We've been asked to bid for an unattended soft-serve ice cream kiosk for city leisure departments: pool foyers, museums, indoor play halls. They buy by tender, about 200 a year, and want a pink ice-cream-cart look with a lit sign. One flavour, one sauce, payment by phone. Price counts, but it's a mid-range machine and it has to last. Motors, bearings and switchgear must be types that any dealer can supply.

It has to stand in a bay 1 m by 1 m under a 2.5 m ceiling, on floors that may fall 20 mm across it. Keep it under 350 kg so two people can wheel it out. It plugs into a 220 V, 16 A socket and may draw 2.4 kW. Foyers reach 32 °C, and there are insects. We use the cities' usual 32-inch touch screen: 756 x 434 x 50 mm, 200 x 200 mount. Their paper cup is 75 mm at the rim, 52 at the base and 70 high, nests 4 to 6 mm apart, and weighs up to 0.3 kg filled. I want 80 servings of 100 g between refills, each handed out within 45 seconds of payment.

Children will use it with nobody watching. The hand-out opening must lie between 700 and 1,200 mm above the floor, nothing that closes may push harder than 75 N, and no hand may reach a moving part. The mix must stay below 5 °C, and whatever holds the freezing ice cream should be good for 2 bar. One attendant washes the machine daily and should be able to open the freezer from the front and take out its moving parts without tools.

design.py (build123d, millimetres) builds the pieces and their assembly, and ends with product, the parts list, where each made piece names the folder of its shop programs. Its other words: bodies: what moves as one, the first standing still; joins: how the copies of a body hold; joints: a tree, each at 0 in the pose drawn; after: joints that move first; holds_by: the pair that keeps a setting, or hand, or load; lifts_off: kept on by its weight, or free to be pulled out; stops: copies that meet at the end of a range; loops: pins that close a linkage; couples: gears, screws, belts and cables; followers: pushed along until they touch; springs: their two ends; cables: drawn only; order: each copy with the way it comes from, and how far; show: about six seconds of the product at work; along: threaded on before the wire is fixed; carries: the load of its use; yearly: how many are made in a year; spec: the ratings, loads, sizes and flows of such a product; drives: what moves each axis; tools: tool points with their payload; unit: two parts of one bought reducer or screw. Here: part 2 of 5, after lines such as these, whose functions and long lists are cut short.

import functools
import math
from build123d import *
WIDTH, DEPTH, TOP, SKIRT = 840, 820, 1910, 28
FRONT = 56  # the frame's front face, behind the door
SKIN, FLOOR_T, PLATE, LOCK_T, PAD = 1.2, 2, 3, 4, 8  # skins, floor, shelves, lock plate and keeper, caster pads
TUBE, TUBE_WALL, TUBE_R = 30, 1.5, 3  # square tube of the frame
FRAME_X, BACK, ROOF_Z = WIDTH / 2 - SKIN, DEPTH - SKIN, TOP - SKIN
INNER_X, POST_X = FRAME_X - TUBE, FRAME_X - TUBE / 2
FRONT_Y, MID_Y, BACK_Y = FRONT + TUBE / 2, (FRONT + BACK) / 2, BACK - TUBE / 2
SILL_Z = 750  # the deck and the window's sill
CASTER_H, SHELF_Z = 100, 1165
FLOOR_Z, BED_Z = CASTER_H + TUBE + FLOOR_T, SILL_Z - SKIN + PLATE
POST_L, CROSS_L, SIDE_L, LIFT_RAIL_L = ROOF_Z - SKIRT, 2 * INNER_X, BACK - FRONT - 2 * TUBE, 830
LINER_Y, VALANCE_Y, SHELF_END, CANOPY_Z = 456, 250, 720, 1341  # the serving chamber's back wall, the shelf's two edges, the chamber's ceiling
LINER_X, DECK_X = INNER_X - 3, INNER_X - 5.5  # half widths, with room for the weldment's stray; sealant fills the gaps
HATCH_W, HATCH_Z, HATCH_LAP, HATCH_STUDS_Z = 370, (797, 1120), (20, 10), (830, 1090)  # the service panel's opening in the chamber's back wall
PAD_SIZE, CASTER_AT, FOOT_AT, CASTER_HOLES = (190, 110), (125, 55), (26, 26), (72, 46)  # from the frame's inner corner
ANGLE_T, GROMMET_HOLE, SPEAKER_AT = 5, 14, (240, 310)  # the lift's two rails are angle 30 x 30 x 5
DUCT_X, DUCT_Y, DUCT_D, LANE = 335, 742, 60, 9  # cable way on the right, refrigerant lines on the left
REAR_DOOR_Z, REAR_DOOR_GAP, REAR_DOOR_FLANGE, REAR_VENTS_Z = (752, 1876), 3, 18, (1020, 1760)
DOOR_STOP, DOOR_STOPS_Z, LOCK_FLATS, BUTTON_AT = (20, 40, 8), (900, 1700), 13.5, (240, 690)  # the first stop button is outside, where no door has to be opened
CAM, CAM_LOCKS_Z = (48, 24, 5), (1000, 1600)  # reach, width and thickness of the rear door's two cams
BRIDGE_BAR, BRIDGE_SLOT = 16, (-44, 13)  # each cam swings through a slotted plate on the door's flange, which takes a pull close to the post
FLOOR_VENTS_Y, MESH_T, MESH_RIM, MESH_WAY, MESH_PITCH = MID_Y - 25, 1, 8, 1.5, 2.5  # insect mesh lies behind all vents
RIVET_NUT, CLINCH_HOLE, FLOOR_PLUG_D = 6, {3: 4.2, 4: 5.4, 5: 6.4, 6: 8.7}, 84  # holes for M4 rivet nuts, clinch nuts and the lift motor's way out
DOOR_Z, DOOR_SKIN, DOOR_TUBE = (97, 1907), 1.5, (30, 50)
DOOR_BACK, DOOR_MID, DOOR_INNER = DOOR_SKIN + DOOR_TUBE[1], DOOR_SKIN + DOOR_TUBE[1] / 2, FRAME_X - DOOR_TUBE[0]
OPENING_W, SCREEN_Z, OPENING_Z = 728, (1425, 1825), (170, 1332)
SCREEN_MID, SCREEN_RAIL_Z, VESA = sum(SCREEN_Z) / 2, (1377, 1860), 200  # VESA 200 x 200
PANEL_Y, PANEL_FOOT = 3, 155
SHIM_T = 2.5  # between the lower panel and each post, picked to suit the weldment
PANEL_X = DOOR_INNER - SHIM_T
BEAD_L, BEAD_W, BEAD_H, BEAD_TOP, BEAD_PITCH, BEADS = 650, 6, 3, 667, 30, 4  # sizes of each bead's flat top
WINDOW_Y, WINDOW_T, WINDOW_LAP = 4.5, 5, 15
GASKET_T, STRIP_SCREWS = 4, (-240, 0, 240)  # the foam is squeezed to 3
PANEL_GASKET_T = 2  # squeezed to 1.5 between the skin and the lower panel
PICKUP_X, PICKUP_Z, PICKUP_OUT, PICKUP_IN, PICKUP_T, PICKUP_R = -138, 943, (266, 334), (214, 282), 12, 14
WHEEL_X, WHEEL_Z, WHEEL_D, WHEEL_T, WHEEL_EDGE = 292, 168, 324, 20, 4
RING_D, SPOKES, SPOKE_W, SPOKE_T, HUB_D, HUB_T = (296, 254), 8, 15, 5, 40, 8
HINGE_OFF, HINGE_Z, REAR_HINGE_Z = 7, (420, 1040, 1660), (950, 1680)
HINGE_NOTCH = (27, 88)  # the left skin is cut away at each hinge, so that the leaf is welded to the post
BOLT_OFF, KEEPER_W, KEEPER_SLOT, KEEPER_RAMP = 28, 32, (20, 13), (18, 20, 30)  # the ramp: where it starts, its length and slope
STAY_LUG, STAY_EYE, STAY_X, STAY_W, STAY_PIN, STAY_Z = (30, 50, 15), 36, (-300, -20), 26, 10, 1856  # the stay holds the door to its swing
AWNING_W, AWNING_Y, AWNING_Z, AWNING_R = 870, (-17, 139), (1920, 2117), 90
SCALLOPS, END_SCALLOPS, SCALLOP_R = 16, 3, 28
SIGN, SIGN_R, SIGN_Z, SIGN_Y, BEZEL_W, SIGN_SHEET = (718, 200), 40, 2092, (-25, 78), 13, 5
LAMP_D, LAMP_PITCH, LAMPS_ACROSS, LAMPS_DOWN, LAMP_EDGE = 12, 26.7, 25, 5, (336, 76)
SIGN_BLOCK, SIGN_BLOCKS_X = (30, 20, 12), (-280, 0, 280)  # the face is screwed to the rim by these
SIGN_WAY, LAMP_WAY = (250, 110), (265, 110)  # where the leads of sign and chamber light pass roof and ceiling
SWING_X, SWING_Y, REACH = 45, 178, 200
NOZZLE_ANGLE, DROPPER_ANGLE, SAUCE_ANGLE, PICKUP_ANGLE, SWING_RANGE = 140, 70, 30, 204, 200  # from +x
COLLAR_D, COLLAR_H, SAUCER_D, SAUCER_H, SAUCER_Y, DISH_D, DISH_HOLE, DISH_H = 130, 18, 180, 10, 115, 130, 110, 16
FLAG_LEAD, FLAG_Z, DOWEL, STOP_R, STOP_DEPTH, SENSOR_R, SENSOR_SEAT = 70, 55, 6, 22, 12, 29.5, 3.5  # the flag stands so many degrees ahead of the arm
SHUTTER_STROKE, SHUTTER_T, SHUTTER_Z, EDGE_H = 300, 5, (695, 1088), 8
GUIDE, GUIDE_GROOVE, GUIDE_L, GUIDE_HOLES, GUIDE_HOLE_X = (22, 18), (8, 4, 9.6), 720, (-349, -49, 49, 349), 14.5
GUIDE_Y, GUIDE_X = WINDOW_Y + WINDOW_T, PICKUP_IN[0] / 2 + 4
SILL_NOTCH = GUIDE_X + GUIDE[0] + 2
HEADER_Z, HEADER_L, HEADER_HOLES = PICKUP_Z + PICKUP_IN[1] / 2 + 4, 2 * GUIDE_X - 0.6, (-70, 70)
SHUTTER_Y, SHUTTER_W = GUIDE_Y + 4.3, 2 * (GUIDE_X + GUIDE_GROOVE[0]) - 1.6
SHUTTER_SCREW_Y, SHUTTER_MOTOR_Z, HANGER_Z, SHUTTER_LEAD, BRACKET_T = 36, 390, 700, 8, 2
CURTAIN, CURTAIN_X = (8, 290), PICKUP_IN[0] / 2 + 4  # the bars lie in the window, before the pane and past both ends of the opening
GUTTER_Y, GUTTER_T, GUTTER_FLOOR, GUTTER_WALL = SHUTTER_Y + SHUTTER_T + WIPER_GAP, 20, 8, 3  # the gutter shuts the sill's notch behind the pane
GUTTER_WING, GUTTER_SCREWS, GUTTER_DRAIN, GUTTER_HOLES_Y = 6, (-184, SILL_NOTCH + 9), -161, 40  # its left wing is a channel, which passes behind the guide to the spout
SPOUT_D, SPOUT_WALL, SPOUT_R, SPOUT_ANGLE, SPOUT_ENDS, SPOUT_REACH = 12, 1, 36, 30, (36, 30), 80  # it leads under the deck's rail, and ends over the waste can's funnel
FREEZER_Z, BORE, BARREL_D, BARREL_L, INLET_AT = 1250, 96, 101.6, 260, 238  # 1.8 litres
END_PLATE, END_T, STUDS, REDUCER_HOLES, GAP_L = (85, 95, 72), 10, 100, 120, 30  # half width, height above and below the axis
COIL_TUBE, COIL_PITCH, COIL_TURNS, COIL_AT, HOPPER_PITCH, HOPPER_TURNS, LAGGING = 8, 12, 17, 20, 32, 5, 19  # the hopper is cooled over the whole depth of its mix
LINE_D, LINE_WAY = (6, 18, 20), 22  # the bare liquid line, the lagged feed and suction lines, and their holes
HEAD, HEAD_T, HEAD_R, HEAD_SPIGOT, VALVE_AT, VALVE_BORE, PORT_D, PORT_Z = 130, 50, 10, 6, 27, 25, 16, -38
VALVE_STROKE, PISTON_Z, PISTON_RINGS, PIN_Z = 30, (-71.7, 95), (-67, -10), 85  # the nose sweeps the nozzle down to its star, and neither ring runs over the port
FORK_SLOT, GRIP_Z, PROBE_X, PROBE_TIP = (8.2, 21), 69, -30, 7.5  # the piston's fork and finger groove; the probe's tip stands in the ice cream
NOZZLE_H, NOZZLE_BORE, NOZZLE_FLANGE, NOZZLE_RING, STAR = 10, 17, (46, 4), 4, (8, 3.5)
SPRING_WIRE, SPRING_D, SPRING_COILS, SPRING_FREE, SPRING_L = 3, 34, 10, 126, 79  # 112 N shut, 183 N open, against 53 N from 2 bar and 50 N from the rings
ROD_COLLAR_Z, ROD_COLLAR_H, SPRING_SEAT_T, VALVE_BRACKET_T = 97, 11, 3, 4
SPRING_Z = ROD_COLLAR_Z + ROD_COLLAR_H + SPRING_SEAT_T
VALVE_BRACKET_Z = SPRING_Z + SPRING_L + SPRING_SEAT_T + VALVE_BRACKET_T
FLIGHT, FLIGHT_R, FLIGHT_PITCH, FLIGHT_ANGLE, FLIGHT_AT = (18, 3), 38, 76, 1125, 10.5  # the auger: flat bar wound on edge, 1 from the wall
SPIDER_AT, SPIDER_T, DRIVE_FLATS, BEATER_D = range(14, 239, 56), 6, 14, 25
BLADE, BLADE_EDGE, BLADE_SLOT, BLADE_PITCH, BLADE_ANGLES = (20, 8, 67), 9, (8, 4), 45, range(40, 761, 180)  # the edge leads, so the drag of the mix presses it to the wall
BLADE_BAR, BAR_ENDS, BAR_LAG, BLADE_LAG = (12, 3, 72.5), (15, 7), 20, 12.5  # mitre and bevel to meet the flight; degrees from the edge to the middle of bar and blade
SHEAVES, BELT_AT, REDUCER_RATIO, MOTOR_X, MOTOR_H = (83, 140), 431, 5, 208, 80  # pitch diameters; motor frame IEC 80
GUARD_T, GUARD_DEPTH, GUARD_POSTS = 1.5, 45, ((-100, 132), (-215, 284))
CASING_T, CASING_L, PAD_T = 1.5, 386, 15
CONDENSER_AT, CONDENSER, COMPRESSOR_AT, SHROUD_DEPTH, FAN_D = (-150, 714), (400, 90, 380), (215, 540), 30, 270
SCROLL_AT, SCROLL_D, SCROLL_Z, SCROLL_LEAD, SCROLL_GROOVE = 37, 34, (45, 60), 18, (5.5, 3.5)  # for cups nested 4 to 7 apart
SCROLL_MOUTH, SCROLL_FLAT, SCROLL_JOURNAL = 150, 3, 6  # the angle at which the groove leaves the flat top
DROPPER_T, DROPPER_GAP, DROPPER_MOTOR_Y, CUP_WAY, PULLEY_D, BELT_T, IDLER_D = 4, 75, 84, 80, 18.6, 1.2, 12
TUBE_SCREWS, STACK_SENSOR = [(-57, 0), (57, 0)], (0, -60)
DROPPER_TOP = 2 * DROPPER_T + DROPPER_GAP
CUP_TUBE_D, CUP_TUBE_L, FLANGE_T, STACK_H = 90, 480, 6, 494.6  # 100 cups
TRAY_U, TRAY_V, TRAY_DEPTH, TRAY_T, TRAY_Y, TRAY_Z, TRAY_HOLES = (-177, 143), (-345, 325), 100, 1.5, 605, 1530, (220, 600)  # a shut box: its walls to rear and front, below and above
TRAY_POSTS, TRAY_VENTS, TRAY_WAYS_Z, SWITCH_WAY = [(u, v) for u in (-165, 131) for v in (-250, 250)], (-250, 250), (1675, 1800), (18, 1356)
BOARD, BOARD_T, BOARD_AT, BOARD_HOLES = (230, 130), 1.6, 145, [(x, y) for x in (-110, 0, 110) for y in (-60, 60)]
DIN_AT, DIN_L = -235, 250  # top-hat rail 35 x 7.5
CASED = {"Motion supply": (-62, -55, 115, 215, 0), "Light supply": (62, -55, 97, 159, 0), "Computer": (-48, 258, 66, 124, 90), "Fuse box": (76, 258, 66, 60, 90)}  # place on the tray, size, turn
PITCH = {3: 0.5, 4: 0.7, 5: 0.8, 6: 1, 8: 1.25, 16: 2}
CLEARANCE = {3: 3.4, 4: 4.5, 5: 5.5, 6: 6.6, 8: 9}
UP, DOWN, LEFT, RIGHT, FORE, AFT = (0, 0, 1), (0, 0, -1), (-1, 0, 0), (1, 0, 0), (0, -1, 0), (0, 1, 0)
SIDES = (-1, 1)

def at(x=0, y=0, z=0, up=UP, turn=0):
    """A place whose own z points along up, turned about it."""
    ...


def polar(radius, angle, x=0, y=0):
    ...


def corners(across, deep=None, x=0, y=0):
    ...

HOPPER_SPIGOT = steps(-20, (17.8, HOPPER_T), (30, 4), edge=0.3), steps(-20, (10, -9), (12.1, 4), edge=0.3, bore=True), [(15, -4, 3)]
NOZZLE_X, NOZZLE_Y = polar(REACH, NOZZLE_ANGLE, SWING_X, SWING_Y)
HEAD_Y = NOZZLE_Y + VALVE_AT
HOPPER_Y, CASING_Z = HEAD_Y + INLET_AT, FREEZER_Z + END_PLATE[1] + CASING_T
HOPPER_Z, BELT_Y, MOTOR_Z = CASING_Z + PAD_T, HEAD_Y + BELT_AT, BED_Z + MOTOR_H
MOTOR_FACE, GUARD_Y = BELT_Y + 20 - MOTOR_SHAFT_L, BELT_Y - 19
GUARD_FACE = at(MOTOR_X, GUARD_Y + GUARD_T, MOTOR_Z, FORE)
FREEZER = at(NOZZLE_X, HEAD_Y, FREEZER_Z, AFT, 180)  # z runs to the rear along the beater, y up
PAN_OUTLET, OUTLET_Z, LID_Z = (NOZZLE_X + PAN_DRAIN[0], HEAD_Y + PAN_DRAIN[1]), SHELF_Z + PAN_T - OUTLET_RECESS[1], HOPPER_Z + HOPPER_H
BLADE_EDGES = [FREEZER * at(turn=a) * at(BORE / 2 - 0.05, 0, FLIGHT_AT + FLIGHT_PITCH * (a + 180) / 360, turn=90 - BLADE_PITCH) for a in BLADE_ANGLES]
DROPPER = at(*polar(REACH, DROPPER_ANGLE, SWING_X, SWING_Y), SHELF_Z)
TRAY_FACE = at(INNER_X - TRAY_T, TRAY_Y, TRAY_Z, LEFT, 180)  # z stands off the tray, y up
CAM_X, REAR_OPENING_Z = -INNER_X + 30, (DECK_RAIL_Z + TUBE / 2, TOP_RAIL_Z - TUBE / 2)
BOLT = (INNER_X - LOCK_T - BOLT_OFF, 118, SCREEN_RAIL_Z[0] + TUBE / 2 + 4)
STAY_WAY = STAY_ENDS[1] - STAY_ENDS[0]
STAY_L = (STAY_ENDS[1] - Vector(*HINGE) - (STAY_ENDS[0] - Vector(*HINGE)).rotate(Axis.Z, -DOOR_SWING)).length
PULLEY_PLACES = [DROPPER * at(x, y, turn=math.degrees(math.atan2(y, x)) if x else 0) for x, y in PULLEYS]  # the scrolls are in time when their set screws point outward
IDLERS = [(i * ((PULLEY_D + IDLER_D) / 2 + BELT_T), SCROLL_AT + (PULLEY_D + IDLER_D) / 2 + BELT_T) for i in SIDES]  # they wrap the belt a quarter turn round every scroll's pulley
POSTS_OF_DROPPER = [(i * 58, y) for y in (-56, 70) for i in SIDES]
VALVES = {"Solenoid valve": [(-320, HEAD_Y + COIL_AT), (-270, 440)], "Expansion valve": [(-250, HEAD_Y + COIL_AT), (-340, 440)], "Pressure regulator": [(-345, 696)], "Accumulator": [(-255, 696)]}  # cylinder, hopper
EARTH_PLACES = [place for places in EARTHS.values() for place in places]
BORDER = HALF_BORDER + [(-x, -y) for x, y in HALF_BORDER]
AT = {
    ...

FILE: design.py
    **{name: [FREEZER * Pos(0, 0, BARREL_L + END_T + GAP_L)] for name in ("Reducer case", "Reducer output", "Reducer input")},
    "Large sheave": [FREEZER * Pos(0, 0, BELT_AT)],
    "Small sheave": [at(MOTOR_X, BELT_Y, MOTOR_Z, AFT, 180)],
    "Sheave screw": [at(NOZZLE_X, BELT_Y + 15, FREEZER_Z + 8 + 2 + 10), at(MOTOR_X, BELT_Y + 15, MOTOR_Z + 9.5 + 2.5 + 10)],
    "V-belt": [at(MOTOR_X, BELT_Y, MOTOR_Z, FORE, math.degrees(math.atan2(FREEZER_Z - MOTOR_Z, NOZZLE_X - MOTOR_X)))],
    "Guard plate": [GUARD_FACE],
    "Guard cover": [GUARD_FACE * Pos(0, 0, -GUARD_DEPTH - GUARD_T)],
    "Guard post": [GUARD_FACE * Pos(*p, -GUARD_DEPTH) for p in GUARD_POSTS],
    "Guard screw": [*(GUARD_FACE * Pos(*p, GUARD_T) for p in GUARD_POSTS), *(at(NOZZLE_X + i * 25, GUARD_Y + GUARD_T, FREEZER_Z, AFT) for i in SIDES)],
    "Guard foot screw": [at(MOTOR_X + i * 68, GUARD_Y + 14, BED_Z + GUARD_T) for i in SIDES],
    "Cover screw": [GUARD_FACE * at(*p, -GUARD_DEPTH - GUARD_T, DOWN) for p in GUARD_POSTS],
    "Beater motor": [at(MOTOR_X, MOTOR_FACE, MOTOR_Z, AFT, 180)],
    "Beater motor rotor": [at(MOTOR_X, MOTOR_FACE, MOTOR_Z, AFT, 180)],
    "Motor bolt": [at(*p, BED_Z - PLATE - 1.6, DOWN) for p in corners(125, 100, MOTOR_X, MOTOR_FACE - 100)],
    "Motor washer": [at(*p, BED_Z - PLATE, DOWN) for p in corners(125, 100, MOTOR_X, MOTOR_FACE - 100)],
    "Motor nut": [at(*p, BED_Z + 10) for p in corners(125, 100, MOTOR_X, MOTOR_FACE - 100)],
    "Beater shaft": [FREEZER],
    "Beater spider": [FREEZER * Pos(0, 0, w) for w in SPIDER_AT],
    "Beater pusher": [FREEZER * Pos(0, 0, FLIGHT_AT)],
    "Blade bar": [edge * Pos(BLADE_SLOT[0] - BLADE[0] - BLADE_BAR[0] / 2, 0, -FLIGHT_PITCH * BAR_LAG / 360) for edge in BLADE_EDGES],
    "Scraper blade": [edge * Pos(0, 0, -FLIGHT_PITCH * BLADE_LAG / 360) for edge in BLADE_EDGES],
    "Head": [FREEZER],
    "Head seal": [FREEZER * Pos(0, 0, -1.2)],
    "Head stud": [FREEZER * at(*p, END_T - 80, DOWN) for p in corners(STUDS)],
    "Hand nut": [FREEZER * at(*p, -HEAD_T, DOWN) for p in corners(STUDS)],
    "Piston": [at(NOZZLE_X, NOZZLE_Y, FREEZER_Z)],
    "Nose seal": [at(NOZZLE_X, NOZZLE_Y, FREEZER_Z + PISTON_RINGS[0])],
    "Piston seal": [at(NOZZLE_X, NOZZLE_Y, FREEZER_Z + PISTON_RINGS[1])],
    "Nozzle": [at(NOZZLE_X, NOZZLE_Y, FREEZER_Z - HEAD / 2)],
    "Nozzle seal": [at(NOZZLE_X, NOZZLE_Y, FREEZER_Z - HEAD / 2 + NOZZLE_RING)],
    "Nozzle screw": [at(NOZZLE_X + i * 18, NOZZLE_Y, FREEZER_Z - HEAD / 2 - NOZZLE_FLANGE[1], DOWN) for i in SIDES],
    "Piston pin": [at(NOZZLE_X + 13, NOZZLE_Y, FREEZER_Z + PIN_Z, RIGHT)],
    "Valve bracket": [at(NOZZLE_X, HEAD_Y, FREEZER_Z + VALVE_BRACKET_Z)],
    "Valve bracket screw": [at(NOZZLE_X + i * 35, HEAD_Y - VALVE_BRACKET_T, FREEZER_Z + 81, FORE) for i in SIDES],
    "Push rod case": [at(NOZZLE_X, NOZZLE_Y, FREEZER_Z + VALVE_BRACKET_Z)],
    "Push rod": [at(NOZZLE_X, NOZZLE_Y, FREEZER_Z + VALVE_BRACKET_Z)],
    "Push rod screw": [at(NOZZLE_X + i * 29, NOZZLE_Y, FREEZER_Z + VALVE_BRACKET_Z + 6) for i in SIDES],
    "Rod collar": [at(NOZZLE_X, NOZZLE_Y, FREEZER_Z + ROD_COLLAR_Z)],
    "Spring seat": [at(NOZZLE_X, NOZZLE_Y, FREEZER_Z + SPRING_Z - SPRING_SEAT_T), at(NOZZLE_X, NOZZLE_Y, FREEZER_Z + SPRING_Z + SPRING_L + SPRING_SEAT_T, DOWN)],
    "Valve spring": [at(NOZZLE_X, NOZZLE_Y, FREEZER_Z + SPRING_Z)],
    "Cylinder probe": [FREEZER * at(PROBE_X, 0, -HEAD_T, DOWN)],
    "Freezer casing": [at(NOZZLE_X, HEAD_Y, CASING_Z)],
    "Casing screw": [at(NOZZLE_X + i * (END_PLATE[0] + CASING_T), HEAD_Y + w + END_T / 2, FREEZER_Z + 25, (i, 0, 0)) for i in SIDES for w in (0, BARREL_L)],
    **{name: [at(NOZZLE_X, HOPPER_Y, CASING_Z, turn=180)] for name in ("Hopper jacket", "Hopper lagging")},
    **{name: [at(NOZZLE_X, HOPPER_Y, HOPPER_Z, turn=180)] for name in ("Hopper", "Hopper spigot")},
    "Hopper coil": [at(NOZZLE_X, HOPPER_Y, HOPPER_Z + COIL_AT, turn=180)],
    "Spigot seal": [at(NOZZLE_X, HOPPER_Y, HOPPER_Z + HOPPER_SPIGOT[2][0][1])],
    "Feed tube": [at(NOZZLE_X, HOPPER_Y, HOPPER_Z - 9)],
    **{name: [at(NOZZLE_X, HOPPER_Y, LID_Z, DOWN)] for name in ("Hopper lid", "Knob screw")},
    **{name: [at(NOZZLE_X, HOPPER_Y, LID_Z + 1)] for name in ("Lid lagging", "Lid knob")},
    "Float switch": [at(NOZZLE_X + 70, HOPPER_Y, LID_Z)],
    "Float nut": [at(NOZZLE_X + 70, HOPPER_Y, LID_Z + 1)],
    # refrigeration
    "Compressor": [at(*COMPRESSOR_AT, FLOOR_Z)],
    "Compressor bolt": [at(*p, FLOOR_Z + 24) for p in corners(210, 140, *COMPRESSOR_AT)],
    "Condenser": [at(*CONDENSER_AT, FLOOR_Z)],
    "Condenser screw": [at(*p, FLOOR_Z + 2) for p in corners(CONDENSER[0] + 48, 36, CONDENSER_AT[0], CONDENSER_AT[1] + 40)],
    "Condenser seal": [at(CONDENSER_AT[0], BACK - MESH_T, FLOOR_Z + CONDENSER[2] / 2, FORE)],  # squeezed by a quarter
    "Fan shroud": [at(CONDENSER_AT[0], CONDENSER_AT[1] - SHROUD_DEPTH, FLOOR_Z + CONDENSER[2] / 2)],
    "Shroud screw": [at(CONDENSER_AT[0] + i * (CONDENSER[0] / 2 + SKIN), CONDENSER_AT[1] + 10, FLOOR_Z + z, (i, 0, 0)) for i in SIDES for z in (70, 320)],
    **{name: [at(CONDENSER_AT[0], CONDENSER_AT[1] - SHROUD_DEPTH, FLOOR_Z + CONDENSER[2] / 2, FORE)] for name in ("Fan frame", "Fan impeller")},
    "Fan nut": [at(x, CONDENSER_AT[1] - SHROUD_DEPTH + SKIN, z, AFT) for x, z in corners(250, 250, CONDENSER_AT[0], FLOOR_Z + CONDENSER[2] / 2)],
    "Fan screw": [at(x, CONDENSER_AT[1] - SHROUD_DEPTH - 6, z, FORE) for x, z in corners(250, 250, CONDENSER_AT[0], FLOOR_Z + CONDENSER[2] / 2)],
    "Filter drier": [at(135, 730, FLOOR_Z)],
    "Drier screw": [at(135 + i * 28, 730, FLOOR_Z + 2) for i in SIDES],
    **{name: [at(*p, SHELF_Z) for p in points] for name, points in VALVES.items()},
    "Valve screw": [at(x + i * (38 if name == "Accumulator" else 24), y, SHELF_Z + 2) for name, points in VALVES.items() for x, y in points for i in SIDES],
    # cup dropper and sauce
    "Dropper plate": [DROPPER, DROPPER * Pos(0, 0, DROPPER_TOP - DROPPER_T)],
    "Dropper post": [DROPPER * Pos(*p, DROPPER_T) for p in POSTS_OF_DROPPER],
    "Dropper foot screw": [DROPPER * at(*p, -PLATE, DOWN) for p in POSTS_OF_DROPPER],
    "Dropper screw": [DROPPER * Pos(*p, DROPPER_TOP) for p in POSTS_OF_DROPPER],
    "Scroll": PULLEY_PLACES[:4],
    "Dropper pulley": [place * Pos(0, 0, SCROLL_Z[1]) for place in PULLEY_PLACES],
    "Pulley screw": [place * at(SCROLL_FLAT + 6, 0, SCROLL_Z[1] + 4, RIGHT) for place in PULLEY_PLACES],
    **{name: [DROPPER * at(*p, DROPPER_TOP - DROPPER_T, DOWN) for p in IDLERS] for name in ("Idler stud", "Idler roller")},
    "Dropper belt": [DROPPER * Pos(0, 0, SCROLL_Z[1] + 9.5)],
    **{name: [DROPPER * at(0, DROPPER_MOTOR_Y, DROPPER_TOP, DOWN)] for name in ("Dropper motor", "Dropper motor shaft")},
    "Dropper motor screw": [DROPPER * at(i * 15.5, DROPPER_MOTOR_Y, DROPPER_TOP - DROPPER_T, DOWN) for i in SIDES],
    "Tube flange": [DROPPER * Pos(0, 0, DROPPER_TOP)],
    "Tube screw": [DROPPER * Pos(*p, DROPPER_TOP + FLANGE_T) for p in TUBE_SCREWS],
    "Cup tube": [DROPPER * Pos(0, 0, DROPPER_TOP)],
    "Tube cap": [DROPPER * Pos(0, 0, DROPPER_TOP + CUP_TUBE_L)],
    "Cup stack": [DROPPER * Pos(0, 0, SCROLL_Z[1])],
    "Stack sensor": [DROPPER * Pos(*STACK_SENSOR, DROPPER_TOP)],
    "Stack sensor screw": [DROPPER * Pos(*STACK_SENSOR, DROPPER_TOP + SENSOR_SEAT)],
    "Sauce nozzle": [at(*polar(REACH, SAUCE_ANGLE, SWING_X, SWING_Y), SHELF_Z)],
    "Sauce nut": [at(*polar(REACH, SAUCE_ANGLE, SWING_X, SWING_Y), SHELF_Z - PLATE, DOWN)],
    "Sauce pump": [at(320, 310, SHELF_Z)],
    "Pump screw": [at(320 + i * 38, 310, SHELF_Z + 2) for i in SIDES],
    "Sauce bottle": [at(255, 405, SHELF_Z)],
    # electrics
    "Mains plug": [at(120, DEPTH + 110, 18, RIGHT)],
    **{name: [place * Pos(0, 0, z) for place in EARTH_PLACES] for name, z in (("Earth stud", 0), ("Earth lug", 1), ("Earth nut", 2))},
    "Cable grommet": [at(*SIGN_WAY, TOP), at(SIGN_WAY[0], SIGN_Y[1] - 25, SIGN_Z - SIGN[1] / 2), at(INNER_X - TRAY_T - SWITCH_WAY[0], TRAY_Y - TRAY_U[1], SWITCH_WAY[1], AFT)],
    "Tray": [TRAY_FACE],
    "Tray screw": [TRAY_FACE * Pos(*p) for p in corners(*TRAY_HOLES)],

    "Tray grommet": [at(DUCT_X, DUCT_Y, TRAY_Z + TRAY_V[0]), *(at(DUCT_X, TRAY_Y - TRAY_U[1], z, AFT) for z in TRAY_WAYS_Z)],
    "Tray post": [TRAY_FACE * Pos(*p) for p in TRAY_POSTS],
    "Tray post screw": [TRAY_FACE * at(*p, -TRAY_T, DOWN) for p in TRAY_POSTS],
    "Tray cover": [TRAY_FACE * Pos(0, 0, TRAY_DEPTH)],
    "Tray cover screw": [TRAY_FACE * Pos(*p, TRAY_DEPTH + TRAY_T) for p in TRAY_POSTS],
    "DIN rail": [TRAY_FACE * Pos(0, DIN_AT)],
    "DIN rail screw": [TRAY_FACE * Pos(i * 119, DIN_AT, 1) for i in SIDES],
    "Mains terminals": [TRAY_FACE * Pos(-102, DIN_AT)],
    "Breaker": [TRAY_FACE * Pos(-72, DIN_AT)],
    "Contactor": [TRAY_FACE * Pos(u, DIN_AT) for u in (-30, 16)],
    "Current sensor": [TRAY_FACE * Pos(51, DIN_AT)],
    "Stop relay": [TRAY_FACE * Pos(74.5, DIN_AT)],
    "Hatch relay": [TRAY_FACE * Pos(98, DIN_AT)],
    **{name: [TRAY_FACE * at(u, v, turn=angle)] for name, (u, v, _, _, angle) in CASED.items()},
    "Case screw": [TRAY_FACE * at(u, v, turn=angle) * Pos(0, k * (long / 2 + 6), 2) for u, v, _, long, angle in CASED.values() for k in SIDES],
    "Speaker": [at(*SPEAKER_AT, FLOOR_Z)],
    "Speaker screw": [at(SPEAKER_AT[0] + i * 27, SPEAKER_AT[1] + i * 27, FLOOR_Z - FLOOR_T, DOWN) for i in SIDES],
    "Board standoff": [TRAY_FACE * Pos(x, BOARD_AT + y, -TRAY_T) for x, y in BOARD_HOLES],
    "Control board": [TRAY_FACE * Pos(0, BOARD_AT, 10 - TRAY_T)],
    "Board screw": [TRAY_FACE * Pos(x, BOARD_AT + y, 10 - TRAY_T + BOARD_T) for x, y in BOARD_HOLES],
}

# Nuts in thin walls: the screw, how far the nut lies under its head, and the copies that take them, in the screws' order
RIVETED = {
    "Frame rivet nut": [("Tray screw", TRAY_T, "Tray rail-1", "Tray rail-2"), ("Deck screw", SKIN, "Screw rail-1"), ("Liner screw", 1, "Screw rail-2"), ("Rear panel screw", SKIN, "Screw rail-3", "Screw rail-4"),
                        ("Door switch screw", 10, "Screw rail-5", "Screw rail-6"), ("Drier screw", 2, "Floor-1"), ("Guard foot screw", GUARD_T, "Motor bed-1")],
    "Shelf rivet nut": [("Valve screw", 2, "Shelf-1"), ("Pump screw", 2, "Shelf-1")],
    "Door rivet nut": [("Panel screw", SKIN + SHIM_T, "Door post-1", "Door post-2"), ("Strip screw", DOOR_SKIN, "Door post-1", "Door post-2", "Screen rail-1"), ("Plate screw", BRACKET_T, "Door foot rail-1"),
                       ("Strap screw", BRACKET_T, *["Screen rail-1", "Screen rail-2"] * 2)],
}
CLINCHED = {
    "Floor nut": [("Compressor bolt", 24 + FLOOR_T, "Floor-1"), ("Condenser screw", 2 + FLOOR_T, "Floor-1")],
    "Valance nut": [("Valance screw", 1 + PLATE, "Shelf-1")],
    "Guide nut": [("Guide screw", GUIDE[1] + BRACKET_T, "Shutter plate-1"), ("Limit screw", SENSOR_SEAT + GUIDE[1] + BRACKET_T, "Shutter plate-1")],
    "Plate nut": [("Bracket screw", 2 * BRACKET_T, "Shutter plate-1"), ("Box screw", 2 + BRACKET_T, "Shutter plate-1")],
    "Hanger nut": [("Hanger screw", SHUTTER_T + BRACKET_T, "Shutter hanger-1")],
    "Case nut": [("Case screw", 2 + TRAY_T, "Tray-1")],
    "DIN rail nut": [("DIN rail screw", 1 + TRAY_T, "Tray-1")],
}
AT |= {nut: [place * at(0, 0, -grip, way) for screw, grip, *_ in rows for place in AT[screw]] for nuts, way in ((RIVETED, UP), (CLINCHED, DOWN)) for nut, rows in nuts.items()}
AT["Cup sensor nut"] = [place * at(0, 0, -1, DOWN) for place in AT["Cup sensor"]]
AT["Panel shim"] = [place * Pos(0, 0, -SKIN - SHIM_T) for place in AT["Panel screw"]]

SCREWS = {
    "Caster bolt": "ISO4762 M8x12", "Rear panel screw": "ISO7380 M4x12", "Cam screw": "ISO7380 M5x12", "Door switch screw": "ISO4762 M4x20", "Solenoid screw": "ISO4762 M4x6",
    "Panel screw": "ISO7380 M4x16", "Strip screw": "ISO7380 M4x12", "Screen screw": "ISO4762 M6x10", "Strap screw": "ISO4762 M4x12", "Wheel screw": "ISO7380 M5x16",
    "Plate screw": "ISO4762 M4x12", "Guide screw": "ISO4762 M3x22", "Limit screw": "ISO4762 M3x25", "Frame screw": "ISO4762 M3x30", "Hanger screw": "ISO7380 M4x10",
    "Bracket screw": "ISO7380 M4x6", "Shutter nut screw": "ISO4762 M3x6", "Shutter motor screw": "ISO7380 M3x6", "Awning screw": "ISO4762 M5x8",
    "Deck screw": "ISO7380 M4x12", "Liner screw": "ISO7380 M4x12", "Column screw": "ISO4762 M5x16", "Rail screw": "ISO4762 M3x12", "Block screw": "ISO10642 M5x20",
    "Lift nut screw": "ISO4762 M4x14", "Stepper screw": "ISO4762 M4x60", "Runner screw": "ISO4762 M3x25", "Swing sensor screw": "ISO4762 M3x10", "Collar screw": "ISO7380 M4x12",
    "Arm screw": "ISO4762 M5x20", "Freezer screw": "ISO4762 M6x25", "Knob screw": "ISO7380 M5x10", "Reducer bolt": "ISO4762 M8x50", "Motor bolt": "ISO4017 M8x25", "Valve bracket screw": "ISO4762 M6x14",
    "Push rod screw": "ISO4762 M4x10", "Casing screw": "ISO7380 M4x8", "Compressor bolt": "ISO4762 M6x30", "Condenser screw": "ISO4762 M6x8", "Shroud screw": "ISO7380 M4x8",
    "Fan screw": "ISO4762 M5x12", "Drier screw": "ISO4762 M4x12", "Valve screw": "ISO4762 M4x12", "Dropper screw": "ISO4762 M5x12", "Dropper motor screw": "ISO7380 M3x8",
    "Stack sensor screw": "ISO4762 M3x8", "Pump screw": "ISO4762 M4x12", "Tray screw": "ISO4762 M4x12", "DIN rail screw": "ISO7380 M3x5", "Case screw": "ISO7380 M4x6",
    "Sign screw": "ISO7380 M4x10", "Board screw": "ISO7045 M3x6", "Sheave screw": "ISO4026 M6x10", "Pulley screw": "ISO4026 M3x6", "Arm set screw": "ISO4026 M5x8", "Pocket screw": "ISO7380 M4x16",
    "Box screw": "ISO7380 M4x6", "Nozzle screw": "ISO4762 M4x12", "Speaker screw": "ISO7380 M4x8", "Valance screw": "DIN464 M5x8", "Tube screw": "DIN464 M4x10",
    "Guard screw": "ISO7380 M5x10", "Cover screw": "ISO7380 M5x10", "Guard foot screw": "ISO7380 M4x12", "Dropper foot screw": "ISO7380 M5x16",
    "Ejector screw": "ISO4762 M4x6", "Gutter screw": "ISO7380 M4x12", "Tray post screw": "ISO7380 M5x10", "Tray cover screw": "ISO7380 M5x10",
}


# ---------------------------------------------------------------- features that many pieces share
def thread_of(screw):
    """Diameter and length of a listed screw."""
    return [int(n) for n in SCREWS[screw].split("M")[-1].split("x")]


def seen_from(piece, name):
    """The places of all copies of name, in the piece's own coordinates."""
    return [AT[piece][0].inverse() * place for place in AT[name]]


def block(x, y, z, mode=Mode.ADD):
    with Locations((sum(x) / 2, sum(y) / 2, sum(z) / 2)):
        Box(x[1] - x[0], y[1] - y[0], z[1] - z[0], mode=mode)


def rod(d, start, end, *places, mode=Mode.ADD):
    with Locations(*[place * Pos(0, 0, (start + end) / 2) for place in places or [Location()]]):
        Cylinder(d / 2, end - start, mode=mode)


def drill(d, start, end, *places):
    rod(d, start, end, *places, mode=Mode.SUBTRACT)


def way_for(piece, name, d, reach=12):
    """A hole in the piece on the axis of each copy of name."""
    drill(d, -reach, reach, *seen_from(piece, name))


def rivets_for(piece, *nuts):
    for nut in nuts:
        way_for(piece, nut, RIVET_NUT, 4)


def clinches_for(piece, *nuts):
    for nut in nuts:
        way_for(piece, nut, CLINCH_HOLE[thread_of(CLINCHED[nut][0][0])[0]], 4)


def clear_for(piece, *screws):
    for screw in screws:
        d, length = thread_of(screw)
        drill(CLEARANCE[d], -length - 2, 1, *seen_from(piece, screw))


def tap_for(piece, *screws, blind=False):
    for screw in screws:
        d, length = thread_of(screw)
        drill(d, -length - (2 * PITCH[d] if blind else 6), 1, *seen_from(piece, screw))
        if blind:
            drill(round(d - PITCH[d], 1), -length - 4.5 * PITCH[d], 1, *seen_from(piece, screw))


def strip(line, t, r):
    """The section of a folded sheet that lies t thick on the left of the line, with inner bend radius r."""
    points = [Vector(*p) for p in line]
    normals = [Vector(0, 0, 1).cross((b - a).normalized()) for a, b in zip(points, points[1:])]
    beside = [p + (m + n) * (t / (1 + m.dot(n))) for p, m, n in zip(points, normals[:1] + normals, normals + normals[-1:])]
    with BuildSketch() as section:
        Polygon(*points, *beside[::-1], align=None)
        for k in range(1, len(points) - 1):
            inner, outer = (beside[k], points[k]) if normals[k - 1].cross(normals[k]).Z > 0 else (points[k], beside[k])
            fillet(section.vertices().sort_by_distance(inner)[0], r)
            fillet(section.vertices().sort_by_distance(outer)[0], r + t)
    return section.sketch


def fold(plane, line, t, start, end, r=None):
    extrude(plane.offset(start) * strip(line, t, r or t), end - start, dir=plane.z_dir)


def turn(outside, bore=(), grooves=()):
    """Revolves a turned outline about z."""
    points = [*outside, *(bore or [(0, outside[0][1]), (0, outside[-1][1])])[::-1]]
    points = [p for p, q in zip(points, points[1:] + points[:1]) if p != q]
    with BuildSketch() as section:
        Polygon(*[(d / 2, z) for d, z in points if d or (0, z) in solid_ends(outside, bore)], align=None)
        for d, z, width in grooves:
            with Locations((d / 2 + 5, z)):
                Rectangle(10, width, mode=Mode.SUBTRACT)
    revolve(Plane.XZ * section.sketch, Axis.Z)


def solid_ends(outside, bore):
    """Where the axis of a turned piece enters and leaves the material."""
    on_axis = [z for d, z in bore if not d] if bore else [outside[0][1], outside[-1][1]]
    return [(0, min(on_axis)), (0, max(on_axis))] if on_axis else []


def spin(inside, t, r, hole):
    revolve(Plane.XZ * strip(inside[::-1], t, r), Axis.Z)
    if hole:
        drill(hole, -5, 5)


def frame_tube(plane, start, end, size=(TUBE, TUBE)):
    with BuildSketch() as section:
        RectangleRounded(*size, TUBE_R)
        RectangleRounded(size[0] - 2 * TUBE_WALL, size[1] - 2 * TUBE_WALL, TUBE_R - TUBE_WALL, mode=Mode.SUBTRACT)
    extrude(plane.offset(start) * section.sketch, end - start, dir=plane.z_dir)


def hexagon(flats, start, end):
    with BuildSketch() as section:
        RegularPolygon(flats / 2, 6, major_radius=False)
    extrude(Plane.XY.offset(start) * section.sketch, end - start, dir=UP)


def wind(radius, pitch, turns):
    """Copper tube wound in a right-handed helix from +x."""
    path = Wire([Pos(0, 0, k * pitch) * Edge.make_helix(pitch, pitch, radius) for k in range(turns)])
    with BuildSketch() as section:
        Circle(COIL_TUBE / 2)
        Circle(COIL_TUBE / 2 - 0.8, mode=Mode.SUBTRACT)
    sweep(Plane(path @ 0, z_dir=path % 0) * section.sketch, path, is_frenet=True)


# ---------------------------------------------------------------- cabinet: its frame
def make_post():
    with BuildPart() as post:
        frame_tube(Plane.XY, 0, POST_L)
    return post.part


def make_side_rail():
    with BuildPart() as rail:
        frame_tube(Plane.XZ, -SIDE_L / 2, SIDE_L / 2)
    return rail.part


def make_tray_rail():
    with BuildPart() as rail:
        frame_tube(Plane.XZ, -SIDE_L / 2, SIDE_L / 2)
        rivets_for("Tray rail", "Frame rivet nut")
    return rail.part


def make_cross_rail():
    with BuildPart() as rail:
        frame_tube(Plane.YZ, -CROSS_L / 2, CROSS_L / 2)
    return rail.part


def make_screw_rail():
    with BuildPart() as rail:
        frame_tube(Plane.YZ, -CROSS_L / 2, CROSS_L / 2)
        rivets_for("Screw rail", "Frame rivet nut")
    return rail.part


def make_lift_rail():
    with BuildPart() as rail:
        with BuildSketch(Plane.YZ):
            Polygon((0, 0), (TUBE, 0), (TUBE, ANGLE_T), (ANGLE_T, ANGLE_T), (ANGLE_T, TUBE), (0, TUBE), align=None)
        extrude(amount=LIFT_RAIL_L / 2, both=True)
        tap_for("Lift rail", "Column screw")
    return rail.part


def make_caster_pad():
    with BuildPart() as pad:
        with BuildSketch(Plane.XY.offset(-PAD / 2)):
            Polygon((6, 0), (PAD_SIZE[0], 0), PAD_SIZE, (0, PAD_SIZE[1]), (0, 6), align=None)
            with Locations(*corners(*CASTER_HOLES, *CASTER_AT)):
                Circle(4, mode=Mode.SUBTRACT)
            with Locations(FOOT_AT):
                Circle(9, mode=Mode.SUBTRACT)
        extrude(amount=PAD)
    return pad.part


def make_floor():
    with BuildPart() as floor:
        with BuildSketch():
            Rectangle(2 * FRAME_X, BACK - FRONT)
            with Locations(*corners(2 * FRAME_X, BACK - FRONT)):
                Rectangle(2 * TUBE + 1, 2 * TUBE + 1, mode=Mode.SUBTRACT)
            with Locations((CONDENSER_AT[0], FLOOR_VENTS_Y - MID_Y)), GridLocations(130, 15, 3, 16):  # air for the condenser
                SlotOverall(115, 11, mode=Mode.SUBTRACT)
            with Locations((SPEAKER_AT[0], SPEAKER_AT[1] - MID_Y)), GridLocations(0, 10, 1, 4):  # the speaker sounds downward
                SlotOverall(42, 6, mode=Mode.SUBTRACT)
        extrude(amount=FLOOR_T)
        clear_for("Floor", "Speaker screw")
        way_for("Floor", "Floor plug", FLOOR_PLUG_D)
        rivets_for("Floor", "Frame rivet nut")
        clinches_for("Floor", "Floor nut")
    return floor.part


def make_motor_bed():
    depth = BACK - REAR_DOOR_FLANGE - 3 - AT["Motor bed"][0].position.Y
    with BuildPart() as bed:
        with BuildSketch():
            Rectangle(2 * FRAME_X, depth, align=(Align.CENTER, Align.MIN))
            with Locations((-FRAME_X, depth), (FRAME_X, depth)):
                Rectangle(2 * TUBE + 1, 2 * (TUBE - REAR_DOOR_FLANGE - 3) + 1, mode=Mode.SUBTRACT)
            with Locations(*[(place.position.X, place.position.Y) for place in seen_from("Motor bed", "Motor bolt")]):
                SlotOverall(59, CLEARANCE[8], mode=Mode.SUBTRACT)  # the motor slides here to tighten the belt
        extrude(amount=PLATE)
        way_for("Motor bed", "Duct grommet", DUCT_D)
        rivets_for("Motor bed", "Frame rivet nut")
    return bed.part


def make_shelf():
    with BuildPart() as shelf:
        fold(Plane.YZ, [(0, 32), (0, 0), (20, 0)], PLATE, -INNER_X + 4, INNER_X - 4)
        block((-FRAME_X, FRAME_X), (12, SHELF_END - VALANCE_Y), (0, PLATE))
        block((NOZZLE_X - HEAD / 2 - 5, NOZZLE_X + HEAD / 2 + 5), (-1, HEAD_Y - VALANCE_Y - 6), (-1, 40), Mode.SUBTRACT)  # the head comes off forward
        way_for("Shelf", "Dropper plate", CUP_WAY + 4)
        way_for("Shelf", "Sauce nozzle", 12.4)
        way_for("Shelf", "Pan outlet", 12.4)
        way_for("Shelf", "Accumulator", LINE_WAY)
        clear_for("Shelf", "Freezer screw", "Dropper foot screw")
        rivets_for("Shelf", "Shelf rivet nut")
        clinches_for("Shelf", "Valance nut")
    return shelf.part


def make_roof():
    with BuildPart() as roof:
        with BuildSketch():
            Rectangle(2 * FRAME_X, BACK - FRONT)
            with Locations((SIGN_WAY[0], SIGN_WAY[1] - MID_Y)):
                Circle(GROMMET_HOLE / 2 + 4, mode=Mode.SUBTRACT)
        extrude(amount=SKIN)
        clear_for("Roof", "Awning screw")
        way_for("Roof", "Antenna", 12.4)
    return roof.part


def make_side_skin():
    with BuildPart() as skin:
        with BuildSketch():
            Rectangle(DEPTH - FRONT, TOP - SKIRT, align=Align.MIN)
        extrude(amount=SKIN)
    return skin.part


def make_left_skin():
    with BuildPart() as skin:
        with BuildSketch():
            Rectangle(DEPTH - FRONT, TOP - SKIRT, align=Align.MIN)
            with Locations(*[(0, z - SKIRT) for z in HINGE_Z]):
                RectangleRounded(2 * HINGE_NOTCH[0], HINGE_NOTCH[1], 2, mode=Mode.SUBTRACT)
        extrude(amount=SKIN)
    return skin.part


def make_plinth():
    with BuildPart() as plinth:
        fold(Plane.YZ, [(18, 0), (0, 0), (0, SKIRT - CASTER_H), (18, SKIRT - CASTER_H)], SKIN, -INNER_X, INNER_X)
    return plinth.part


def make_lock_plate():
    with BuildPart() as plate:
        with BuildSketch():
            with Locations((-11, 17.5)):
                RectangleRounded(90, 115, 4)
        extrude(amount=LOCK_T)
        tap_for("Lock plate", "Solenoid screw", "Ejector screw")
    return plate.part


def make_door_stop():
    """The rear door's flange shuts on it."""
    with BuildPart() as stop:
        with BuildSketch():
            Rectangle(*DOOR_STOP[:2], align=(Align.MIN, Align.CENTER))
        extrude(amount=DOOR_STOP[2])
    return stop.part


def make_rear_panel():
    with BuildPart() as panel:
        with BuildSketch():
            Rectangle(2 * FRAME_X - 1, SILL_Z - 2 - SKIRT, align=(Align.CENTER, Align.MIN))
            with Locations((CONDENSER_AT[0], FLOOR_Z + CONDENSER[2] / 2 - SKIRT)), GridLocations(126, 14, 3, 25):  # the condenser's exhaust
                SlotOverall(116, 10, mode=Mode.SUBTRACT)
        extrude(amount=SKIN)
        clear_for("Rear panel", "Rear panel screw")
        way_for("Rear panel", "Mains gland", 16.4)
        way_for("Rear panel", "Stop button", 22.4)
    return panel.part


def make_rear_door():
    """The reliefs at its four corners are welded shut"""
    half, high, flange = INNER_X - REAR_DOOR_GAP, REAR_DOOR_Z[1] - REAR_DOOR_Z[0], -REAR_DOOR_FLANGE
    with BuildPart() as door:
        fold(Plane.XY, [(half, flange), (half, 0), (-half, 0), (-half, flange)], SKIN, 3, high - 3)
        fold(Plane.YZ, [(flange, 0), (0, 0), (0, high), (flange, high)], SKIN, -half + 3, half - 3)
        with BuildSketch(Plane.XZ):  # air for the beater motor and the electrics
            with Locations(*[(0, z - REAR_DOOR_Z[0]) for z in REAR_VENTS_Z]), GridLocations(130, 14, 4, 8):
                SlotOverall(118, 10)
        extrude(amount=SKIN, mode=Mode.SUBTRACT)
        with BuildSketch(Plane.XZ), Locations(*[(CAM_X, z - REAR_DOOR_Z[0]) for z in CAM_LOCKS_Z]):  # the cam locks' double-Ds
            Circle(16.3 / 2)
            with GridLocations(LOCK_FLATS + 0.3 + 4, 0, 2, 1):
                Rectangle(4, 20, mode=Mode.SUBTRACT)
        extrude(amount=SKIN, mode=Mode.SUBTRACT)
    return door.part


def make_lock_cam():
    reach, wide, thick = CAM
    with BuildPart() as cam:
        with BuildSketch():
            with Locations(((wide / 2 - reach) / 2, 0)):
                SlotOverall(reach + wide / 2, wide)
            Rectangle(8.1, 8.1, mode=Mode.SUBTRACT)
        extrude(amount=thick)
    return cam.part


def make_cam_bridge():
    """Holds the cam 9 from where it bears on the post, so that a pull on the door passes the lock by: about 2 kN each."""
    (low, high), thick = BRIDGE_SLOT, CAM[2]
    near_edge, far_edge = TUBE - 2 * SKIN, -thick - BRIDGE_BAR
    with BuildPart() as bridge:
        with BuildSketch():
            with Locations(((near_edge + far_edge) / 2, (low + high) / 2)):
                RectangleRounded(near_edge - far_edge, high - low + 2 * BRIDGE_BAR, 3)
            with Locations((-thick / 2, (low + high) / 2)):
                RectangleRounded(thick + 0.8, high - low, 1, mode=Mode.SUBTRACT)
        extrude(amount=PLATE)
    return bridge.part


def make_stay_lug():
    wide, long, high = STAY_LUG
    with BuildPart() as lug:
        block((-wide / 2, wide / 2), (0, long), (0, high))
        drill(8, 0, high, at(0, STAY_EYE))
    return lug.part


def make_door_stay():
    first, last = STAY_WAY.length - 10, STAY_L - 0.2
    with BuildPart() as stay:
        with BuildSketch():
            with Locations((STAY_L / 2 + 2, 0)):
                SlotCenterToCenter(STAY_L + 4, STAY_W)
            Circle(STAY_PIN / 2 + 0.15, mode=Mode.SUBTRACT)
            with Locations(((first + last) / 2, 0)):
                SlotCenterToCenter(last - first, STAY_PIN + 0.4, mode=Mode.SUBTRACT)
        extrude(amount=PLATE)
    return stay.part


# ---------------------------------------------------------------- front door
def make_door_skin():
    with BuildPart() as skin:
        with BuildSketch():
            Rectangle(WIDTH, DOOR_Z[1] - DOOR_Z[0], align=(Align.CENTER, Align.MIN))
            for low, high in (SCREEN_Z, OPENING_Z):
                with Locations((0, (low + high) / 2 - DOOR_Z[0])):
                    RectangleRounded(OPENING_W, high - low, 1, mode=Mode.SUBTRACT)
        extrude(amount=DOOR_SKIN)
        clear_for("Door skin", "Wheel screw")
    return skin.part


def make_door_post():
    with BuildPart() as post:
        frame_tube(Plane.XY, 0, DOOR_Z[1] - DOOR_Z[0], DOOR_TUBE)
        rivets_for("Door post", "Door rivet nut")
    return post.part


def make_door_top_rail():
    with BuildPart() as rail:
        frame_tube(Plane.YZ, -DOOR_INNER, DOOR_INNER, DOOR_TUBE[::-1])
    return rail.part


def make_door_foot_rail():
    with BuildPart() as rail:
        frame_tube(Plane.YZ, -DOOR_INNER, DOOR_INNER, DOOR_TUBE[::-1])
        rivets_for("Door foot rail", "Door rivet nut")
    return rail.part


def make_screen_rail():
    with BuildPart() as rail:
        frame_tube(Plane.YZ, -DOOR_INNER, DOOR_INNER, DOOR_TUBE[::-1])
        rivets_for("Screen rail", "Door rivet nut")
    return rail.part


def make_keeper():
    """Its ramp lifts the bolt as the door is pushed shut."""
    start, long, slope = KEEPER_RAMP
    with BuildPart() as keeper:
        fold(Plane.YZ, [(DOOR_BACK - BOLT[1], 0), (start, 0), polar(long, -slope, start)], LOCK_T, -KEEPER_W / 2, KEEPER_W / 2)
        with BuildSketch():
            RectangleRounded(*KEEPER_SLOT, 5)  # room for the stray of door, hinges and cabinet
        extrude(amount=LOCK_T, mode=Mode.SUBTRACT)
    return keeper.part


def make_lower_panel():
    foot = PANEL_FOOT - SILL_Z
    with BuildPart() as panel:
        fold(Plane.YZ, [(49, 0), (0, 0), (0, foot)], SKIN, -PANEL_X + 3, PANEL_X - 3)
        fold(Plane.XY, [(-PANEL_X, 42), (-PANEL_X, 0), (PANEL_X, 0), (PANEL_X, 42)], SKIN, foot, -3)
        block((PICKUP_X - SILL_NOTCH, PICKUP_X + SILL_NOTCH), (6, 60), (-2, 1), Mode.SUBTRACT)  # the shutter drops through the sill
        for k in range(BEADS):
            for sunk, mode in ((0, Mode.ADD), (SKIN, Mode.SUBTRACT)):
                face = Plane(at(0, sunk, BEAD_TOP - k * BEAD_PITCH - SILL_Z, FORE))
                with BuildSketch(face):
                    SlotOverall(BEAD_L + 2 * BEAD_H, BEAD_W + 2 * BEAD_H)
                with BuildSketch(face.offset(BEAD_H)):
                    SlotOverall(BEAD_L, BEAD_W)
                loft(ruled=True, mode=mode)
        clear_for("Lower panel", "Panel screw", "Gutter screw")
    return panel.part


def make_window_gasket():
    high = OPENING_Z[1] - SILL_Z
    with BuildPart() as gasket:
        with BuildSketch():
            Rectangle(OPENING_W + 2 * WINDOW_LAP, high + WINDOW_LAP, align=(Align.CENTER, Align.MIN))
            Rectangle(OPENING_W + 2, high + 1, align=(Align.CENTER, Align.MIN), mode=Mode.SUBTRACT)
        extrude(amount=GASKET_T)
    return gasket.part


def make_panel_gasket():
    high = SILL_Z - OPENING_Z[0]
    with BuildPart() as gasket:
        with BuildSketch():
            Rectangle(OPENING_W + 2 * WINDOW_LAP, SILL_Z - PANEL_FOOT, align=(Align.CENTER, Align.MIN))
            Rectangle(OPENING_W + 2, high + 1, align=(Align.CENTER, Align.MIN), mode=Mode.SUBTRACT)
        extrude(amount=PANEL_GASKET_T)
    return gasket.part


def make_window():
    with BuildPart() as window:
        with BuildSketch():
            RectangleRounded(OPENING_W + 2 * WINDOW_LAP, OPENING_Z[1] - SILL_Z + WINDOW_LAP, 4, align=(Align.CENTER, Align.MIN))
            with Locations((PICKUP_X, PICKUP_Z - SILL_Z)):
                Rectangle(*PICKUP_IN, mode=Mode.SUBTRACT)
                with GridLocations(2 * CURTAIN_X, 0, 2, 1):  # for the light curtain, behind the frame
                    SlotCenterToCenter(CURTAIN[1] + 1, CURTAIN[0] + 0.6, rotation=90, mode=Mode.SUBTRACT)
            with Locations((PICKUP_X - 90, PICKUP_Z - SILL_Z - PICKUP_IN[1] / 2 - 8)):
                Circle(2.5, mode=Mode.SUBTRACT)  # for the frame light's lead
        extrude(amount=WINDOW_T)
        clear_for("Window", "Frame screw")
    return window.part


def make_window_strip():
    with BuildPart() as angle:
        fold(Plane.XY, [(OPENING_W / 2 + 2 - DOOR_INNER, 0), (0, 0), (0, 34)], DOOR_SKIN, -285, 285)
        clear_for("Window strip", "Strip screw")
    return angle.part


def make_pickup_frame():
    with BuildPart() as frame:
        with BuildSketch():
            RectangleRounded(*PICKUP_OUT, PICKUP_R)
            RectangleRounded(*PICKUP_IN, 4, mode=Mode.SUBTRACT)
        extrude(amount=-PICKUP_T)
        with BuildSketch():  # groove for the LED strip
            RectangleRounded(PICKUP_IN[0] + 24, PICKUP_IN[1] + 24, 16)
            RectangleRounded(PICKUP_IN[0] + 8, PICKUP_IN[1] + 8, 8, mode=Mode.SUBTRACT)
        extrude(amount=-3, mode=Mode.SUBTRACT)
        tap_for("Pickup frame", "Frame screw", blind=True)
    return frame.part


def make_screen_strap():
    with BuildPart() as strap:
        fold(Plane.XY, [(-20, 14), (-20, 0), (20, 0), (20, 14)], BRACKET_T, SCREEN_RAIL_Z[0] - 12 - SCREEN_MID, SCREEN_RAIL_Z[1] + 12 - SCREEN_MID)
        clear_for("Screen strap", "Screen screw", "Strap screw")
    return strap.part


def make_wheel_disc():
    with BuildPart() as disc:
        with BuildSketch():
            Circle(WHEEL_D / 2)
        extrude(amount=WHEEL_T)
        fillet(disc.edges().sort_by(Axis.Z)[-1], WHEEL_EDGE)
        tap_for("Wheel disc", "Wheel screw")
    return disc.part


def make_wheel_spokes():
    with BuildPart() as spokes:
        with BuildSketch():
            Circle(RING_D[0] / 2)
            Circle(RING_D[1] / 2, mode=Mode.SUBTRACT)
            with PolarLocations(0, SPOKES // 2, angular_range=180):
                Rectangle(sum(RING_D) / 2, SPOKE_W)
            Circle(HUB_D / 2 + 4)
        extrude(amount=SPOKE_T)
    return spokes.part


def make_wheel_hub():
    with BuildPart() as hub:
        with BuildSketch():
            Circle(HUB_D / 2)
        extrude(amount=HUB_T)
    return hub.part


# ---------------------------------------------------------------- pickup shutter
def make_shutter_plate():
    half = GUIDE_X + GUIDE[0]
    with BuildPart() as plate:
        fold(Plane.YZ, [(-BRACKET_T, 605), (-BRACKET_T, 0), (36, 0)], BRACKET_T, -half, half)
        clinches_for("Shutter plate", "Guide nut", "Plate nut")
        way_for("Shutter plate", "Wheel screw", 7)  # a key reaches the wheel's screw here
        clear_for("Shutter plate", "Plate screw")
    return plate.part


def guide_section():
    deep, near, far = GUIDE_GROOVE
    return [(0, 0), (GUIDE[0], 0), GUIDE, (0, GUIDE[1]), (0, far), (deep, far), (deep, near), (0, near)]


def guide_bar(length, holes):
    with BuildPart() as bar:
        with BuildSketch():
            Polygon(*guide_section(), align=None)
        extrude(amount=length / 2, both=True)
        drill(CLEARANCE[3], -1, GUIDE[1] + 1, *[at(GUIDE_HOLE_X, 0, z, AFT) for z in holes])
    return bar.part


def make_shutter_guide():
    return guide_bar(GUIDE_L, GUIDE_HOLES)


def make_shutter_header():
    return guide_bar(HEADER_L, HEADER_HOLES)


def make_shutter():
    with BuildPart() as pane:
        with BuildSketch():
            RectangleRounded(SHUTTER_W, SHUTTER_Z[1] - SHUTTER_Z[0], 3, align=(Align.CENTER, Align.MIN))
        extrude(amount=SHUTTER_T)
        clear_for("Shutter", "Hanger screw")
    return pane.part


def make_shutter_hanger():
    y = SHUTTER_SCREW_Y - SHUTTER_Y - SHUTTER_T
    with BuildPart() as hanger:
        fold(Plane.YZ, [(0, 32), (0, 0), (30, 0)], BRACKET_T, -32, 32)
        block((-GUIDE_X - 7, GUIDE_X + 7), (17.7, 30), (0, BRACKET_T))  # the flags that the limit switches and the hatch switch see
        with BuildSketch():
            with Locations((0, y + 10)):
                SlotCenterToCenter(20, 9, rotation=90)
        extrude(amount=BRACKET_T, mode=Mode.SUBTRACT)
        clinches_for("Shutter hanger", "Hanger nut")
        clear_for("Shutter hanger", "Shutter nut screw")
    return hanger.part


def make_shutter_motor_bracket():
    with BuildPart() as bracket:
        fold(Plane.YZ, [(49, BRACKET_T), (0, BRACKET_T), (0, -32)], BRACKET_T, -45, 45)
        way_for("Shutter motor bracket", "Shutter motor", 22.4)
        clear_for("Shutter motor bracket", "Bracket screw", "Shutter motor screw")
    return bracket.part


def hollow(x, y):
    """A pocket's outline between these edges, with the corners that the cutter leaves."""
    with BuildSketch() as outline, Locations((sum(x) / 2, sum(y) / 2)):
        RectangleRounded(x[1] - x[0], y[1] - y[0], 7)
    return outline.sketch


def gutter_troughs():
    """The trough behind the pane, and the channel from it to the spout."""
    rear, half = DOOR_BACK - GUTTER_Y - GUTTER_WALL, GUIDE_X - 1.5 - GUTTER_WALL
    return hollow((-half, half), (GUTTER_WALL, rear)), hollow((GUTTER_DRAIN - SPOUT_D, 20 - half), (GUTTER_WING + GUTTER_WALL, rear))


def make_gutter():
    """Catches what runs off the deck and drips behind the pane, and keeps it and fingers from the drive."""
    deep, neck, (left, right) = DOOR_BACK - GUTTER_Y, GUIDE_X - 1.5, GUTTER_SCREWS
    with BuildPart() as gutter:
        with BuildSketch() as outline:
            Rectangle(2 * neck, deep, align=(Align.CENTER, Align.MIN))
            with Locations(((left + right) / 2, deep)):
                Rectangle(right - left + 16, deep - GUTTER_WING, align=(Align.CENTER, Align.MAX))
            fillet(outline.vertices(), 3)
        extrude(amount=GUTTER_T)
        for trough in gutter_troughs():
            extrude(Plane.XY.offset(GUTTER_FLOOR) * trough, GUTTER_T, dir=UP, mode=Mode.SUBTRACT)
        way_for("Gutter", "Gutter spout", SPOUT_D + 0.1)
        tap_for("Gutter", "Gutter screw", blind=True)
    return gutter.part


def make_gutter_spout():
    """It swings away with the door, so no hose crosses the hinge."""
    fall = SPOUT_ENDS[0] + SPOUT_REACH / math.tan(math.radians(SPOUT_ANGLE))
    with BuildLine() as path:
        FilletPolyline((0, 0, 0), (0, 0, -SPOUT_ENDS[0]), (0, SPOUT_REACH, -fall), (0, SPOUT_REACH, -fall - SPOUT_ENDS[1]), radius=SPOUT_R)
    with BuildPart() as spout:
        with BuildSketch():
            Circle(SPOUT_D / 2)
            Circle(SPOUT_D / 2 - SPOUT_WALL, mode=Mode.SUBTRACT)
        sweep(path=path.wire())
    return spout.part


# ---------------------------------------------------------------- awning and sign
def scalloped(width, count, high):
    """A valance standing on y = 0 and centred on x = 0."""
    with BuildSketch() as valance:
        with Locations((0, SCALLOP_R)):
            Rectangle(width, high - SCALLOP_R, align=(Align.CENTER, Align.MIN))
            with GridLocations(width / count, 0, count, 1):
                Circle(SCALLOP_R)
        Rectangle(width, high, align=(Align.CENTER, Align.MIN), mode=Mode.INTERSECT)
    return valance.sketch


def make_awning():
    deep, high, half = AWNING_Y[1] - AWNING_Y[0], AWNING_Z[1] - AWNING_Z[0], AWNING_W / 2 - SKIN
    with BuildPart() as awning:
        fold(Plane.YZ, [(deep, high), (0, high), (0, 50)], SKIN, -half, half, AWNING_R - SKIN)
        extrude(Plane.XZ * scalloped(2 * half, SCALLOPS, 50), SKIN, dir=AFT)
        with BuildSketch(Plane.XZ.offset(1)):  # the sign stands in this notch
            with Locations((0, SIGN_Z - AWNING_Z[0])):
                RectangleRounded(SIGN[0] + 0.4, SIGN[1], SIGN_R)
        extrude(amount=AWNING_Y[0] - SIGN_Y[1] - 1, mode=Mode.SUBTRACT)
    return awning.part

def make_awning_end():
    deep, high = AWNING_Y[1] - AWNING_Y[0], AWNING_Z[1] - AWNING_Z[0]
    with BuildPart() as end:
        with BuildSketch() as outline:
            add(Pos(deep / 2, 0) * scalloped(deep, END_SCALLOPS, high))
            fillet(outline.vertices().sort_by_distance((0, high, 0))[0], AWNING_R)
        extrude(amount=SKIN)
    return end.part


def make_awning_base():
    front, high = 2 - AWNING_Y[1], AWNING_Z[1] - SKIN - TOP
    with BuildPart() as base:
        fold(Plane.YZ, [(front, 55), (front, 0), (0, 0), (0, 100)], SKIN, -FRAME_X, FRAME_X)
        block((SKIN - AWNING_W / 2, AWNING_W / 2 - SKIN), (-SKIN, 0), (AWNING_Z[0] + SCALLOP_R - TOP, high))
        way_for("Awning base", "Awning nut", CLINCH_HOLE[5])
        way_for("Awning base", "Cable grommet", GROMMET_HOLE)
    return base.part


def make_sign_rim():
    x, y, deep = SIGN[0] / 2, SIGN[1] / 2, SIGN_Y[1] - SIGN_Y[0]
    with BuildPart() as rim:
        fold(Plane.XY, [(0.1, -y), (x, -y), (x, y), (-x, y), (-x, -y), (-0.1, -y)], SKIN, -deep, 0, SIGN_R - SKIN)
        way_for("Sign rim", "Cable grommet", GROMMET_HOLE)
        clear_for("Sign rim", "Sign screw")
    return rim.part


def sign_outline(inset):
    with BuildSketch() as outline:
        RectangleRounded(SIGN[0] - 2 * inset, SIGN[1] - 2 * inset, SIGN_R - inset)
    return outline.sketch


def make_sign_back():
    with BuildPart() as back:
        extrude(sign_outline(SKIN), SKIN)
    return back.part


def make_sign_bezel():
    with BuildPart() as bezel:
        extrude(sign_outline(0) - sign_outline(BEZEL_W), SIGN_SHEET)
    return bezel.part


def make_sign_face():
    with BuildPart() as face:
        with BuildSketch():
            add(sign_outline(SKIN + 1))
            with Locations(*BORDER):
                Circle(LAMP_D / 2 + 0.1, mode=Mode.SUBTRACT)
        extrude(amount=SIGN_SHEET)
    return face.part


def make_sign_block():
    with BuildPart() as sign_block:
        with BuildSketch():
            Rectangle(*SIGN_BLOCK[:2])
        extrude(amount=SIGN_BLOCK[2])
        tap_for("Sign block", "Sign screw")
    return sign_block.part


# ---------------------------------------------------------------- serving chamber
def make_deck():
    with BuildPart() as deck:
        fold(Plane.YZ, [(LINER_Y - 1 - FRONT, 0), (-SKIN, 0), (-SKIN, -28)], SKIN, -DECK_X, DECK_X)
        fillet(deck.edges().filter_by(Axis.Z).group_by(Axis.Y)[-1], 2)
        way_for("Deck", "Deck collar", 33)  # the collar is set to the shaft before its screws are tightened
        way_for("Deck", "Collar screw", 6.5)
        way_for("Deck", "Drain dish", DISH_HOLE, 30)
        clear_for("Deck", "Deck screw")
    return deck.part


def make_liner():
    half, front = LINER_X, FRONT + 3 - LINER_Y
    with BuildPart() as liner:
        fold(Plane.XY, [(half, front), (half, 0), (-half, 0), (-half, front)], 1, 0, SHELF_Z - PLATE - 0.5 - SILL_Z + SKIN, 1.2)
        for x in (-half, half - 1):
            block((x, x + 1), (front, VALANCE_Y - 2 - LINER_Y), (0, CANOPY_Z - SILL_Z + SKIN))
        clear_for("Liner", "Liner screw")
        with BuildSketch(Plane.XZ), Locations((0, sum(HATCH_Z) / 2 - SILL_Z + SKIN)):
            RectangleRounded(HATCH_W, HATCH_Z[1] - HATCH_Z[0], 3)
        extrude(amount=1, mode=Mode.SUBTRACT)
    return liner.part


def make_liner_hatch():
    """Lies behind the liner's opening, and carries both cup sensors."""
    with BuildPart() as hatch:
        with BuildSketch():
            RectangleRounded(HATCH_W + 2 * HATCH_LAP[0], HATCH_Z[1] - HATCH_Z[0] + 2 * HATCH_LAP[1], 5)
        extrude(amount=1)
        way_for("Liner hatch", "Cup sensor", 12.4)
        way_for("Liner hatch", "Weld stud", 6.2)
    return hatch.part


def make_valance():
    with BuildPart() as valance:
        fold(Plane.YZ, [(0, -15), (0, CANOPY_Z - SHELF_Z), (FRONT + 4 - VALANCE_Y, CANOPY_Z - SHELF_Z)], 1, -DECK_X, DECK_X, 1.2)
        clear_for("Valance", "Valance screw")
        drill(GROMMET_HOLE, -5, 5, at(LAMP_WAY[0], LAMP_WAY[1] - VALANCE_Y, CANOPY_Z - SHELF_Z))
    return valance.part
